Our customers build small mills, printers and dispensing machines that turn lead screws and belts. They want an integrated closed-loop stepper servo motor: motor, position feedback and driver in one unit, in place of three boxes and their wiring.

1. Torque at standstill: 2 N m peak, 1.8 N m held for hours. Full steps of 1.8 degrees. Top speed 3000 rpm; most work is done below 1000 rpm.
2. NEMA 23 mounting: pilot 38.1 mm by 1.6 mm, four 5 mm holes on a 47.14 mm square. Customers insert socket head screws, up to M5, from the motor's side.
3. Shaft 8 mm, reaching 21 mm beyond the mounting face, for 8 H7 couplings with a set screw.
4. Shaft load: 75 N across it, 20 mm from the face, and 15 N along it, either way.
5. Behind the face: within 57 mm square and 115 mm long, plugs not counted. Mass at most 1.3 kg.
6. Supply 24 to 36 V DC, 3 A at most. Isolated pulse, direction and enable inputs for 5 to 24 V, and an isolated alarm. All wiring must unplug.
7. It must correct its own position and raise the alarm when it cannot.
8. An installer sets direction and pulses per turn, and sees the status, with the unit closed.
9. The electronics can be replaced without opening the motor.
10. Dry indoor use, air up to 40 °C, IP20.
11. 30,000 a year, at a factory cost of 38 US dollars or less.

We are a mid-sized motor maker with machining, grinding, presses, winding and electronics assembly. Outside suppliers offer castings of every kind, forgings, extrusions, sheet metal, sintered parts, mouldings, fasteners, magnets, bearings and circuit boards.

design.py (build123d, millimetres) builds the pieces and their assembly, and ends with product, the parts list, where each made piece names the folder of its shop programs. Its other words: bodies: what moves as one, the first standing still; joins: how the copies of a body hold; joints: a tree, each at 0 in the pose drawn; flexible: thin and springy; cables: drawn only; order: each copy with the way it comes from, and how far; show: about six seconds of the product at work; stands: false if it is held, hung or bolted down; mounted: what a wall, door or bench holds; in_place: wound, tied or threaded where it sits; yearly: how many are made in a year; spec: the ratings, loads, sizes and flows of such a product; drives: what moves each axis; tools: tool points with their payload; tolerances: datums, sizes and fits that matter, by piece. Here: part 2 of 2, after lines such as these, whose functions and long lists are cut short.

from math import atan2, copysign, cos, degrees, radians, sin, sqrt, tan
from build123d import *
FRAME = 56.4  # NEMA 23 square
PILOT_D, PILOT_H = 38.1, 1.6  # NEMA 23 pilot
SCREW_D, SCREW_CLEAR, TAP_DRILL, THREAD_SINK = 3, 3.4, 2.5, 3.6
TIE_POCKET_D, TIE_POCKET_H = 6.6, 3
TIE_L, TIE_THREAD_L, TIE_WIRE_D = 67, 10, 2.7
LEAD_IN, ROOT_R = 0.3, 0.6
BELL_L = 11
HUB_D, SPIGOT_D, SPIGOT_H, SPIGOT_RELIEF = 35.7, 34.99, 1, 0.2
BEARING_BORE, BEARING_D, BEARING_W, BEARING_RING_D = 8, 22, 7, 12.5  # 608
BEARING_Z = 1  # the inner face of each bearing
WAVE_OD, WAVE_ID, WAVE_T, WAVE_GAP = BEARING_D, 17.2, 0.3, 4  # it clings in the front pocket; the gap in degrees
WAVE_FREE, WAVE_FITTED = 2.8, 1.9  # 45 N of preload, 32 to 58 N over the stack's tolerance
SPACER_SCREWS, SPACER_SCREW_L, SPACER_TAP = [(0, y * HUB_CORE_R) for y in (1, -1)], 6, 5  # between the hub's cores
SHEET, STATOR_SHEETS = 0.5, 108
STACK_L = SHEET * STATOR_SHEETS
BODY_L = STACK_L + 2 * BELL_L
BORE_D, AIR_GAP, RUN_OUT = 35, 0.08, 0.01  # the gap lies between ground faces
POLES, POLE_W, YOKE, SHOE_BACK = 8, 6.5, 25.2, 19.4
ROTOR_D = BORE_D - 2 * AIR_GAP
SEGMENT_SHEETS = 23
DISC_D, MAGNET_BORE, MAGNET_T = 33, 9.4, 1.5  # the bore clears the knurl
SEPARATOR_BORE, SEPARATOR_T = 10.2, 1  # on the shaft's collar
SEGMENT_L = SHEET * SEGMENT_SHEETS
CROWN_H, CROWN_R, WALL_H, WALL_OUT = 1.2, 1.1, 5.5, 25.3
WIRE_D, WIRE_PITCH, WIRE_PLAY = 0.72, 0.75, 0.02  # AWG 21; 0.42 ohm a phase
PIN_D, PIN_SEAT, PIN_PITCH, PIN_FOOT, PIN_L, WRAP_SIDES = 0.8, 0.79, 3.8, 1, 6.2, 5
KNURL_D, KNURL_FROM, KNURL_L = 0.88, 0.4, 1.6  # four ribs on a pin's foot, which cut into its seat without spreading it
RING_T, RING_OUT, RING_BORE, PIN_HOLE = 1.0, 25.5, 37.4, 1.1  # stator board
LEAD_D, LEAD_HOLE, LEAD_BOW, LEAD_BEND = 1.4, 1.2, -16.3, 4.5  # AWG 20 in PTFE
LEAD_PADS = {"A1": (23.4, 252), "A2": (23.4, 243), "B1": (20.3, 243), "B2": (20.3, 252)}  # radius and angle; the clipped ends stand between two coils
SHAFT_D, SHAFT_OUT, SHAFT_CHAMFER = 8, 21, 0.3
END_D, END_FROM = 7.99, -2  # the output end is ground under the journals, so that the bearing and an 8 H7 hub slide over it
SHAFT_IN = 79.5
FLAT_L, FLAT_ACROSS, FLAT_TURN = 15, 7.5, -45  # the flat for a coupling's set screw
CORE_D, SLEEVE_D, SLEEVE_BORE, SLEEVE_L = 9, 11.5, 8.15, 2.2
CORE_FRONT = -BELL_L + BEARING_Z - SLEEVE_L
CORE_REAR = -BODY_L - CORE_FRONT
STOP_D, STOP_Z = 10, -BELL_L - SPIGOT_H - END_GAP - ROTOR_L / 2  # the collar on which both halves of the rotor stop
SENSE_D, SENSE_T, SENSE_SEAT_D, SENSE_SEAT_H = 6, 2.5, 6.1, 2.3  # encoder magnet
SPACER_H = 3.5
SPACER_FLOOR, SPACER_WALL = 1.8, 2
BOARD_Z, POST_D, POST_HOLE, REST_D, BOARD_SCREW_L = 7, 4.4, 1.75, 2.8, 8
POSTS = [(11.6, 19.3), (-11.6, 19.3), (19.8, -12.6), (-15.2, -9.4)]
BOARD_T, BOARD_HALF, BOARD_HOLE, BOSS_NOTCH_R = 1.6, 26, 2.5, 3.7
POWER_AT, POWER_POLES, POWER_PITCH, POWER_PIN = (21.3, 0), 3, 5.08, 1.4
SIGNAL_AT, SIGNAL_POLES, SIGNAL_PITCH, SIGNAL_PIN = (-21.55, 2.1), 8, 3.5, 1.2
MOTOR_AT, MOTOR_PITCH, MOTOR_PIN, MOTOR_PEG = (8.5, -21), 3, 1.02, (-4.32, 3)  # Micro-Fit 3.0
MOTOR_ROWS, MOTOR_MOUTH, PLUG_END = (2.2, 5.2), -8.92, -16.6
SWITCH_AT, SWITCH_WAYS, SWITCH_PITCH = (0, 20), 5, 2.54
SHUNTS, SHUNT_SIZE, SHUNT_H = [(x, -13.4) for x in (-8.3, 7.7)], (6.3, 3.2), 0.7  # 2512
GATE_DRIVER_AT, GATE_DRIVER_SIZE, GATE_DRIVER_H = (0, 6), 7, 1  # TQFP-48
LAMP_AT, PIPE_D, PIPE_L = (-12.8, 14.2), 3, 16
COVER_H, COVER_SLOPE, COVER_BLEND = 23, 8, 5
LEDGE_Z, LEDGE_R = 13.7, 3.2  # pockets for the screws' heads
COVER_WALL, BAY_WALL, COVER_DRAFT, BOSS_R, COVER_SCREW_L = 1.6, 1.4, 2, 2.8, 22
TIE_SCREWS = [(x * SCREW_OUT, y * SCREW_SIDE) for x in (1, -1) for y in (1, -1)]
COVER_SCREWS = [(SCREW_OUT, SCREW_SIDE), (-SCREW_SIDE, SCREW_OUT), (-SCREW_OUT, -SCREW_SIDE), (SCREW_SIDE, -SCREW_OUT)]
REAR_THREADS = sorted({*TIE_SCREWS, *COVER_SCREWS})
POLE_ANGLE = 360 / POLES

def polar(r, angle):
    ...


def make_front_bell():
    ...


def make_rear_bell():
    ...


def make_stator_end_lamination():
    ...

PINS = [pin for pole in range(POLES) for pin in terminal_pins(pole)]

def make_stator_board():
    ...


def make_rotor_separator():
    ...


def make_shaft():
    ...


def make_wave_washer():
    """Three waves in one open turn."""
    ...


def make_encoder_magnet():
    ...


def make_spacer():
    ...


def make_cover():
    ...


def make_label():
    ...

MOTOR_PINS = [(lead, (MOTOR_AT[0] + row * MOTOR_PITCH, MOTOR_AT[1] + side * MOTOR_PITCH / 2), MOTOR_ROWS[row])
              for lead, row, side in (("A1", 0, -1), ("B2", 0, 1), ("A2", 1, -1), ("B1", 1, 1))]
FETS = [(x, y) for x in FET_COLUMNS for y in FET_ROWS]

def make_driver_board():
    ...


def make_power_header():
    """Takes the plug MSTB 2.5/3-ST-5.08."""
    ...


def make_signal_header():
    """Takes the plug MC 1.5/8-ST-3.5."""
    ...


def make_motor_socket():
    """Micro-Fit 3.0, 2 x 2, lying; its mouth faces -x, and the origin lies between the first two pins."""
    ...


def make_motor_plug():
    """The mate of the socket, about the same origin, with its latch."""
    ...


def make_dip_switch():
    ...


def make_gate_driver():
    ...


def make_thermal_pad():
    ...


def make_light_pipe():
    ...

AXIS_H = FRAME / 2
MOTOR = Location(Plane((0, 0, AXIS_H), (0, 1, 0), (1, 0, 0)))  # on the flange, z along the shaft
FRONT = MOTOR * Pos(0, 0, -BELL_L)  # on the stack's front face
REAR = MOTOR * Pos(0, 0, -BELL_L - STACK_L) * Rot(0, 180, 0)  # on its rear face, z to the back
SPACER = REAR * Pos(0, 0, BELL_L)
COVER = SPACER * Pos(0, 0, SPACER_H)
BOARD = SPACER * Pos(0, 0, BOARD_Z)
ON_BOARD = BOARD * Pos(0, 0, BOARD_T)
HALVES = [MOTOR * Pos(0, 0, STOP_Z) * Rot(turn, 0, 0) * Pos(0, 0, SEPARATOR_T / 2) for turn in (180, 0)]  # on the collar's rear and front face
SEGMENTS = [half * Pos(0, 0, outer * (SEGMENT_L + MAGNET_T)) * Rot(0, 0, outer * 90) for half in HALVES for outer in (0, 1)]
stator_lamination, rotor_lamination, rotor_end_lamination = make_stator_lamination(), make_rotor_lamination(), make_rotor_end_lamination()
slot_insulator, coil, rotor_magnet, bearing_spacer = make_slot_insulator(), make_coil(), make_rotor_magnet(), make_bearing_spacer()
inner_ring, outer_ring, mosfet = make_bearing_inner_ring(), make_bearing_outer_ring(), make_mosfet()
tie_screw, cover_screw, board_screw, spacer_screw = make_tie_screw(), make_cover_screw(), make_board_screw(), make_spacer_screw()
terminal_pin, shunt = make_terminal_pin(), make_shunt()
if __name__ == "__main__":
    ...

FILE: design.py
    assembly = Compound(children=[
        FRONT * make_front_bell(),  # Front bell-1
        REAR * make_rear_bell(),  # Rear bell-1
        *[FRONT * Pos(0, 0, k * SHEET - STACK_L) * stator_lamination for k in range(STATOR_SHEETS - 1)],  # Stator lamination
        FRONT * Pos(0, 0, -SHEET) * make_stator_end_lamination(),  # Stator end lamination-1
        *[end * slot_insulator for end in (FRONT, REAR)],  # Slot insulator
        *[REAR * Pos(x, y, PIN_FOOT) * terminal_pin for x, y in PINS],  # Terminal pin
        *[REAR * Rot(0, 0, k * POLE_ANGLE) * coil for k in range(POLES)],  # Coil
        REAR * Pos(0, 0, WALL_H) * make_stator_board(),  # Stator board-1
        *[FRONT * Pos(x, y, BELL_L - TIE_POCKET_H) * tie_screw for x, y in TIE_SCREWS],  # Tie screw
        MOTOR * Rot(0, 0, FLAT_TURN) * make_shaft(),  # Shaft-1
        *[at * Pos(0, 0, k * SHEET) * rotor_lamination for at in SEGMENTS for k in range(SEGMENT_SHEETS - 1)],  # Rotor lamination
        *[at * Pos(0, 0, SEGMENT_L - SHEET) * rotor_end_lamination for at in SEGMENTS],  # Rotor end lamination
        *[half * Pos(0, 0, SEGMENT_L) * rotor_magnet for half in HALVES],  # Rotor magnet
        MOTOR * Pos(0, 0, STOP_Z - SEPARATOR_T / 2) * make_rotor_separator(),  # Rotor separator-1
        *[end * Pos(0, 0, BEARING_Z - SLEEVE_L) * bearing_spacer for end in (FRONT, REAR)],  # Bearing spacer
        *[end * Pos(0, 0, BEARING_Z) * inner_ring for end in (FRONT, REAR)],  # Bearing inner ring
        *[end * Pos(0, 0, BEARING_Z) * outer_ring for end in (FRONT, REAR)],  # Bearing outer ring
        FRONT * Pos(0, 0, BEARING_Z + BEARING_W) * make_wave_washer(),  # Wave washer-1
        MOTOR * Pos(0, 0, SENSE_SEAT_H - SENSE_T - SHAFT_IN) * make_encoder_magnet(),  # Encoder magnet-1
        SPACER * make_spacer(),  # Spacer-1
        *[SPACER * Pos(x, y, SPACER_FLOOR) * spacer_screw for x, y in SPACER_SCREWS],  # Spacer screw
        BOARD * make_driver_board(),  # Driver board-1
        *[ON_BOARD * Pos(*at) * board_screw for at in POSTS],  # Board screw
        *[ON_BOARD * Pos(*at) * mosfet for at in FETS],  # MOSFET
        *[ON_BOARD * Pos(*at) * shunt for at in SHUNTS],  # Shunt
        ON_BOARD * Pos(*GATE_DRIVER_AT) * make_gate_driver(),  # Gate driver-1
        ON_BOARD * Pos(*POWER_AT) * Rot(0, 0, 90) * make_power_header(),  # Power header-1
        ON_BOARD * Pos(*SIGNAL_AT) * Rot(0, 0, -90) * make_signal_header(),  # Signal header-1
        ON_BOARD * Pos(*SWITCH_AT) * make_dip_switch(),  # DIP switch-1
        ON_BOARD * Pos(*MOTOR_AT) * make_motor_socket(),  # Motor socket-1
        ON_BOARD * Pos(*MOTOR_AT) * make_motor_plug(),  # Motor plug-1
        ON_BOARD * Pos(0, 0, SHUNT_H) * make_thermal_pad(),  # Thermal pad-1
        COVER * make_cover(),  # Cover-1
        COVER * Pos(*LAMP_AT, COVER_H) * make_light_pipe(),  # Light pipe-1
        *[COVER * Pos(x, y, LEDGE_Z) * cover_screw for x, y in COVER_SCREWS],  # Cover screw
        Pos(-BODY_L / 2, 0, FRAME) * Rot(0, 0, 90) * make_label(),  # Label-1
    ])


# ---------------------------------------------------------------- the product

def copies(name, count, first=1):
    return [f"{name}-{k}" for k in range(first, first + count)]


def behind_stack(point, way):
    """A point of a lead and its direction, given from the stack's rear face."""
    at, on = ((REAR * Pos(p)).position for p in (point, point + way.normalized()))
    return ["frame", [round(v, 2) for v in at], [round(v, 2) for v in on - at]]


def put(names, way, travel):
    return {"put": [names] if isinstance(names, str) else names, "from": way, "travel": travel}


def stacked(name, sheets, way):
    return {"group": name, "steps": [{"put": sheets[:1]}, *[put(sheet, way, 3) for sheet in sheets[1:]]]}


def phase_lead(lead, pin, row, colour):
    """From its pad on the stator board through the rear bell and the spacer into the plug, in a bow that lets the plug be drawn."""
    up, aside = Vector(0, 0, 1), MOTOR_PITCH / 2 * MOTOR_ROWS.index(row)  # the upper row's leads rise beside the lower row's
    pad = Vector(*polar(*LEAD_PADS[lead]), WALL_H + RING_T)
    plug = Vector(MOTOR_AT[0] + PLUG_END, pin[1], BELL_L + BOARD_Z + BOARD_T + row)
    bow = Vector(LEAD_BOW, plug.Y + aside, plug.Z - LEAD_BEND)
    crest = Vector(LEAD_BOW + LEAD_BEND, plug.Y + aside / 3, plug.Z)
    shift = bow - up * (row - MOTOR_ROWS[0]) - pad  # an S, which ends at one height for all four
    way = [(pad, up), (pad + shift / 2, shift * 2 * shift.Z / shift.length ** 2 - up), (bow, up), (crest, Vector(1, -aside / 6, 0)), (plug, Vector(1, 0, 0))]
    return {"d": LEAD_D, "finish": f"{colour} plastic", "through": [behind_stack(*point) for point in way]}


AHEAD, BEHIND = [1, 0, 0], [-1, 0, 0]
STATOR_STACK = copies("Stator lamination", STATOR_SHEETS - 1) + ["Stator end lamination-1"]
ROTOR_STACKS = [copies("Rotor lamination", SEGMENT_SHEETS - 1, 1 + k * (SEGMENT_SHEETS - 1)) + [f"Rotor end lamination-{k + 1}"] for k in range(4)]
ROTOR_SHEETS = [sheet for stack in ROTOR_STACKS for sheet in stack]
ROTOR_DISCS = ["Rotor magnet-1", "Rotor separator-1", "Rotor magnet-2"]
DISC_SEATS = [(ROTOR_STACKS[0][-1], ROTOR_STACKS[1][0]), (ROTOR_STACKS[0][0], ROTOR_STACKS[2][0]), (ROTOR_STACKS[2][-1], ROTOR_STACKS[3][0])]
COILS, TERMINALS = copies("Coil", POLES), copies("Terminal pin", len(PINS))
BOARD_PARTS = ["Power header-1", "Signal header-1", "DIP switch-1", "Motor socket-1", "Gate driver-1", *copies("MOSFET", len(FETS)), *copies("Shunt", len(SHUNTS))]
STEEL = "electrical steel M400-50A"
HUB_FITS = [{"at": [0, 0, BEARING_W / 2], "d": BEARING_D, "size": "H7", "position": 0.02, "ra": 0.8}, {"at": [SPIGOT_D / 2, 0, -LEAD_IN], "size": "h6"}]

product = {
    "name": "ESS57 integrated closed-loop stepper servo motor, NEMA 23, 2 N m",
    "yearly": 30000,
    "pieces": {
        "Front bell": {"folder": "front_bell", "material": "aluminium A380", "finish": "black paint"},  # but flange and pilot are turned bright after painting
        "Rear bell": {"folder": "rear_bell", "material": "aluminium A380", "finish": "black paint",
                      "threads": [{"male": False, "d": SCREW_D, "pitch": 0.5, "from": [x, y, 0], "to": [x, y, BELL_L]} for x, y in REAR_THREADS]
                      + [{"male": False, "d": SCREW_D, "pitch": 0.5, "from": [x, y, BELL_L], "to": [x, y, BELL_L - SPACER_TAP]} for x, y in SPACER_SCREWS]},
        # The bore is honed in the finished stack, and the bonded rotor is ground on its own journals, true to them within RUN_OUT.
        "Stator lamination": {"folder": "stator_lamination", "material": STEEL, "finish": "blackened steel"},
        "Stator end lamination": {"folder": "stator_end_lamination", "material": STEEL, "finish": "blackened steel"},
        "Slot insulator": {"folder": "slot_insulator", "material": "PA6-GF30", "finish": "#f0ebdc plastic"},  # a coil former's grade, as the winding runs hot
        # The wound stator is impregnated with varnish, which bonds the turns and fills the air between coil, liner and iron.
        "Coil": {"bought": f"enamelled copper wire {WIRE_D}, class 155, 2.5 m wound on the pole and varnished",
                 "material": "copper", "finish": "copper", "grams": 9.2, "flexible": True},
        "Terminal pin": {"bought": f"coil former pin {PIN_D} x {PIN_L}, foot knurled to {KNURL_D}, tinned brass", "material": "brass", "finish": "tin", "grams": 0.03},
        "Stator board": {"folder": "stator_board", "material": "FR4", "finish": "#1d6b3c plastic"},
        "Tie screw": {"folder": "tie_screw", "material": "bolt steel 23MnB4", "finish": "zinc steel",
                      "threads": [{"male": True, "d": SCREW_D, "pitch": 0.5, "from": [0, 0, TIE_THREAD_L - TIE_L], "to": [0, 0, -TIE_L]}]},
        "Shaft": {"folder": "shaft", "material": "stainless steel 303", "finish": "stainless steel"},
        "Rotor lamination": {"folder": "rotor_lamination", "material": STEEL, "finish": "steel"},
        "Rotor end lamination": {"folder": "rotor_end_lamination", "material": STEEL, "finish": "steel"},
        # The rotor is ground and fitted unmagnetised; a fixture with two opposed coils magnetises it in the closed motor.
        "Rotor magnet": {"bought": f"NdFeB ring magnet N35SH {DISC_D} x {MAGNET_BORE} x {MAGNET_T}, oriented axially, supplied unmagnetised",
                         "material": "NdFeB", "finish": "nickel", "grams": 8.8},
        "Rotor separator": {"folder": "rotor_separator", "material": "aluminium 5052-H32", "finish": "aluminium"},
        "Bearing spacer": {"folder": "bearing_spacer", "material": "PA6-GF30", "finish": "#f0ebdc plastic"},
        "Bearing inner ring": {"bought": "BEARING 608"},
        "Bearing outer ring": {"bought": "BEARING 608"},
        "Wave washer": {"bought": f"wave spring washer {WAVE_OD} x {WAVE_ID} x {WAVE_T} for 608 bearings, gap type, {WAVE_FREE} free, 45 N at {WAVE_FITTED}",
                        "material": "spring steel", "finish": "blackened steel", "grams": 0.3, "flexible": True},
        "Encoder magnet": {"bought": f"NdFeB disc N35SH {SENSE_D} x {SENSE_T} for on-axis encoders, diametrically magnetised",
                           "material": "NdFeB", "finish": "nickel", "grams": 0.53},
        "Spacer": {"folder": "spacer", "material": "PBT-GF30", "finish": "#e8d24e plastic"},
        "Spacer screw": {"bought": f"ISO7045 M3x{SPACER_SCREW_L}"},
        "Driver board": {"folder": "driver_board", "material": "FR4", "finish": "#1d6b3c plastic"},
        "Board screw": {"bought": f"TAPPING 2.2x{BOARD_SCREW_L}"},
        "MOSFET": {"bought": "MOSFET CSD18543Q3A 60 V", "finish": "black plastic", "grams": 0.03},
        "Shunt": {"bought": "current sense resistor 2512, 33 milliohm, 2 W", "finish": "black plastic", "grams": 0.05},
        "Gate driver": {"bought": "stepper gate driver chip TMC2160A-TA, TQFP-48, 60 V", "finish": "black plastic", "grams": 0.14},
        "Power header": {"bought": "terminal block header MSTBVA 2.5/3-G-5.08, 12 A", "material": "PA6", "finish": "#7cc79c plastic", "grams": 1.3},
        "Signal header": {"bought": "terminal block header MCV 1.5/8-G-3.5, 8 A", "material": "PA6", "finish": "#7cc79c plastic", "grams": 2},
        "DIP switch": {"bought": "DIP switch, 5 ways, 2.54 pitch", "finish": "red plastic", "grams": 0.9},
        "Motor socket": {"bought": "connector Micro-Fit 3.0 header 43045-0400, 8.5 A", "material": "PA6", "finish": "black plastic", "grams": 0.9},
        "Motor plug": {"bought": "connector Micro-Fit 3.0 plug 43025-0400, 8.5 A", "material": "PA6", "finish": "black plastic", "grams": 0.9},
        "Thermal pad": {"folder": "thermal_pad", "material": "silicone", "finish": "#8fb4d9 plastic"},  # a soft, ceramic-filled gap filler of 3 W/m K
        "Cover": {"folder": "cover", "material": "aluminium A380", "finish": "black paint"},
        "Light pipe": {"bought": "press-in light pipe 3 x 16", "material": "PC", "finish": "clear", "grams": 0.13},
        "Cover screw": {"bought": f"ISO7045 M3x{COVER_SCREW_L}", "finish": "blackened steel"},  # locked by a dry nylon patch, as are the spacer's screws
        "Label": {"folder": "label", "material": "PET", "finish": "#303036 plastic"},  # its print includes the hot-surface sign
    },
    "bodies": {
        "frame": ["Front bell-1"],
        "rotor": ["Shaft-1", *ROTOR_SHEETS, *ROTOR_DISCS, *copies("Bearing spacer", 2), *copies("Bearing inner ring", 2), "Encoder magnet-1"],
    },
    # The tie screws, locked with threadlocker, clamp the stator's sheets between the bells.
    "joins": [
        *[[a, b, "glue"] for stack in ROTOR_STACKS for a, b in zip(stack, stack[1:])],  # the rotor's adhesive also wicks between its sheets
        *[[stack[0], "Shaft-1", "press"] for stack in ROTOR_STACKS],
        *[[disc, sheet, "glue"] for disc, sheets in zip(ROTOR_DISCS, DISC_SEATS) for sheet in sheets],
        *[[inner, "Shaft-1", "press"] for inner in copies("Bearing inner ring", 2)],
        ["Encoder magnet-1", "Shaft-1", "glue"],
        *[join for k, pin in enumerate(TERMINALS)
          for join in ([pin, "Slot insulator-2", "press"], [COILS[k // 2], pin, "solder"], [pin, "Stator board-1", "solder"])],
        *[[part, "Driver board-1", "solder"] for part in BOARD_PARTS],
        ["Motor plug-1", "Motor socket-1", "snap"],
        ["Thermal pad-1", "Cover-1", "glue"],  # self-adhesive
        ["Light pipe-1", "Cover-1", "press"],
        ["Label-1", "Stator lamination-54", "glue"],  # it sticks on all the sheets under it
    ],
    "joints": [{"name": "shaft", "type": "hinge", "on": "frame", "moves": "rotor", "at": [0, 0, AXIS_H], "axis": [1, 0, 0]}],
    # It holds 2.1 N m with 4.2 A in both phases; at 6 A it gives 2.0 N m in the mean and 1.8 at its weakest angle, which the peak of 6.7 A lifts to 2.0.
    "drives": [{"joint": "shaft", "by": ["Stator lamination-43", "Rotor lamination-12"], "rated": 1.8, "peak": 2.0, "speed": 18000, "brake": False}],
    "tools": [{"on": "Shaft-1", "at": [SHAFT_OUT - 1, 0, AXIS_H], "payload_kg": 7.7}],
    # VM: 24 to 36 V, capped at 3 A by the controller, from an outside supply at the power header, through a 5 A fuse and a reverse-polarity switch.
    # 12 V, 0.6 A: step-down converter from VM, for the gate driver. 3.3 V, 0.25 A: regulator from 12 V, for controller, encoder and optocouplers.
    # Motor: two H-bridges of four MOSFETs, 4.2 A rated and 6.7 A peak, through the keyed plug and these four AWG 20 leads to the stator board.
    # Encoder: a chip on the driver board, 1.5 mm from the shaft's magnet, with no cable.
    # Pulse, direction and enable, 5 to 24 V, and the alarm, 30 V 20 mA: isolated pairs at the signal header.
    # There is no brake, fan or stop button; the machine's stop circuit cuts VM. If braking lifts VM over 40 V, the four low MOSFETs short the
    # windings, which take the rotor's energy; a 1500 W suppressor clamps at 58 V at most, under the 60 V and more of every part on VM.
    # The stator comes with its leads and their plug, which passes the openings in the rear bell and the spacer.
    "cables": [phase_lead(*pin, colour) for pin, colour in zip(MOTOR_PINS, ("black", "blue", "green", "red"))],
    "order": [
        stacked("stack", STATOR_STACK, AHEAD),
        {"group": "stator", "steps": [
            {"put": ["@stack"]},
            put("Slot insulator-1", AHEAD, 30),
            put("Slot insulator-2", BEHIND, 30),
            put(TERMINALS, BEHIND, 6),
            *[{"put": [name], "in_place": "wound"} for name in COILS],
            put("Stator board-1", BEHIND, 5)]},
        *[stacked(f"segment {k + 1}", stack, BEHIND if k < 2 else AHEAD) for k, stack in enumerate(ROTOR_STACKS)],
        {"group": "rotor", "steps": [
            {"put": ["Shaft-1"]},
            *[put(name, AHEAD, 60) for name in ("@segment 3", "Rotor magnet-2", "@segment 4")],
            *[put(name, BEHIND, 45) for name in ("Rotor separator-1", "@segment 1", "Rotor magnet-1", "@segment 2")],
            put("Bearing spacer-1", AHEAD, 36),
            put(["Bearing inner ring-1", "Bearing outer ring-1"], AHEAD, 34),
            put("Bearing spacer-2", BEHIND, 20),
            put(["Bearing inner ring-2", "Bearing outer ring-2"], BEHIND, 18)]},
        {"group": "driver", "steps": [{"put": ["Driver board-1"]}, put(BOARD_PARTS, BEHIND, 6)]},
        {"group": "hood", "steps": [{"put": ["Cover-1"]}, put("Thermal pad-1", AHEAD, 10), put("Light pipe-1", BEHIND, 18)]},
        {"group": "front", "steps": [{"put": ["Front bell-1"]}, put("Wave washer-1", BEHIND, 12)]},
        {"put": ["Rear bell-1"]},
        put("@stator", AHEAD, 40),
        put("@rotor", AHEAD, 80),
        put("@front", AHEAD, 36),
        put(copies("Tie screw", 4), AHEAD, 72),
        put("Encoder magnet-1", BEHIND, 5),
        put("Spacer-1", BEHIND, 30),
        put(copies("Spacer screw", 2), BEHIND, 12),
        put("@driver", BEHIND, 8),
        put(copies("Board screw", 4), BEHIND, 15),
        put("Motor plug-1", [0, 1, 0], 7),  # the controller then steps through a turn and stores the encoder's errors and its zero
        put("@hood", BEHIND, 20),
        put(copies("Cover screw", 4), BEHIND, 32),
        put("Label-1", [0, 0, 1], 5),
    ],
    "show": [
        {"move": {"shaft": 90}, "seconds": 0.8},
        {"move": {"shaft": 180}, "seconds": 0.8},
        {"move": {"shaft": 1260}, "seconds": 2.4, "steady": True},
        {"move": {"shaft": 0}, "seconds": 2},
    ],
    "stands": False,
    "mounted": ["Front bell-1"],
    "tolerances": {
        "Shaft": {"general": "ISO 2768-fH", "features": [  # the journals tight in the bearings, as k5; the output end within 8 0/-0.013
            *[{"at": [SHAFT_D / 2, 0, z], "size": [0, 0.007], "ra": 0.4} for z in (CORE_FRONT + SLEEVE_L + BEARING_W / 2, CORE_REAR - SLEEVE_L - BEARING_W / 2)],
            {"at": [-END_D / 2, 0, SHAFT_OUT / 2], "size": [-0.003, 0.005], "ra": 0.8}]},
        "Front bell": {"features": [*HUB_FITS, {"at": [PILOT_D / 2, 0, BELL_L + PILOT_H / 2], "size": "h8", "position": 0.08}]},
        "Rear bell": {"features": HUB_FITS},
        **{f"Stator {sheet}": {"features": [{"at": [0, 0, SHEET / 2], "d": BORE_D, "size": "H6"}]} for sheet in ("lamination", "end lamination")},
        **{f"Rotor {sheet}": {"features": [{"at": [ROTOR_D / 2, 0, SHEET / 4], "size": "h6"}]} for sheet in ("lamination", "end lamination")},
    },
    "spec": {"grams": 1150, "size": [SHAFT_OUT + BODY_L + SPACER_H + COVER_H, FRAME, FRAME], "mates": [["Front bell-1", "NEMA 23"]],
             "volts": 36, "watts": 108, "ip": 20,
             "loads": [{"on": "Shaft-1", "newtons": 75, "way": [0, 0, -1], "at": [SHAFT_OUT - 1, 0, AXIS_H]},
                       {"on": "Shaft-1", "newtons": 15, "way": BEHIND, "at": [SHAFT_OUT, 0, AXIS_H]},
                       {"joint": "shaft", "newton_metres": 2}]},
}
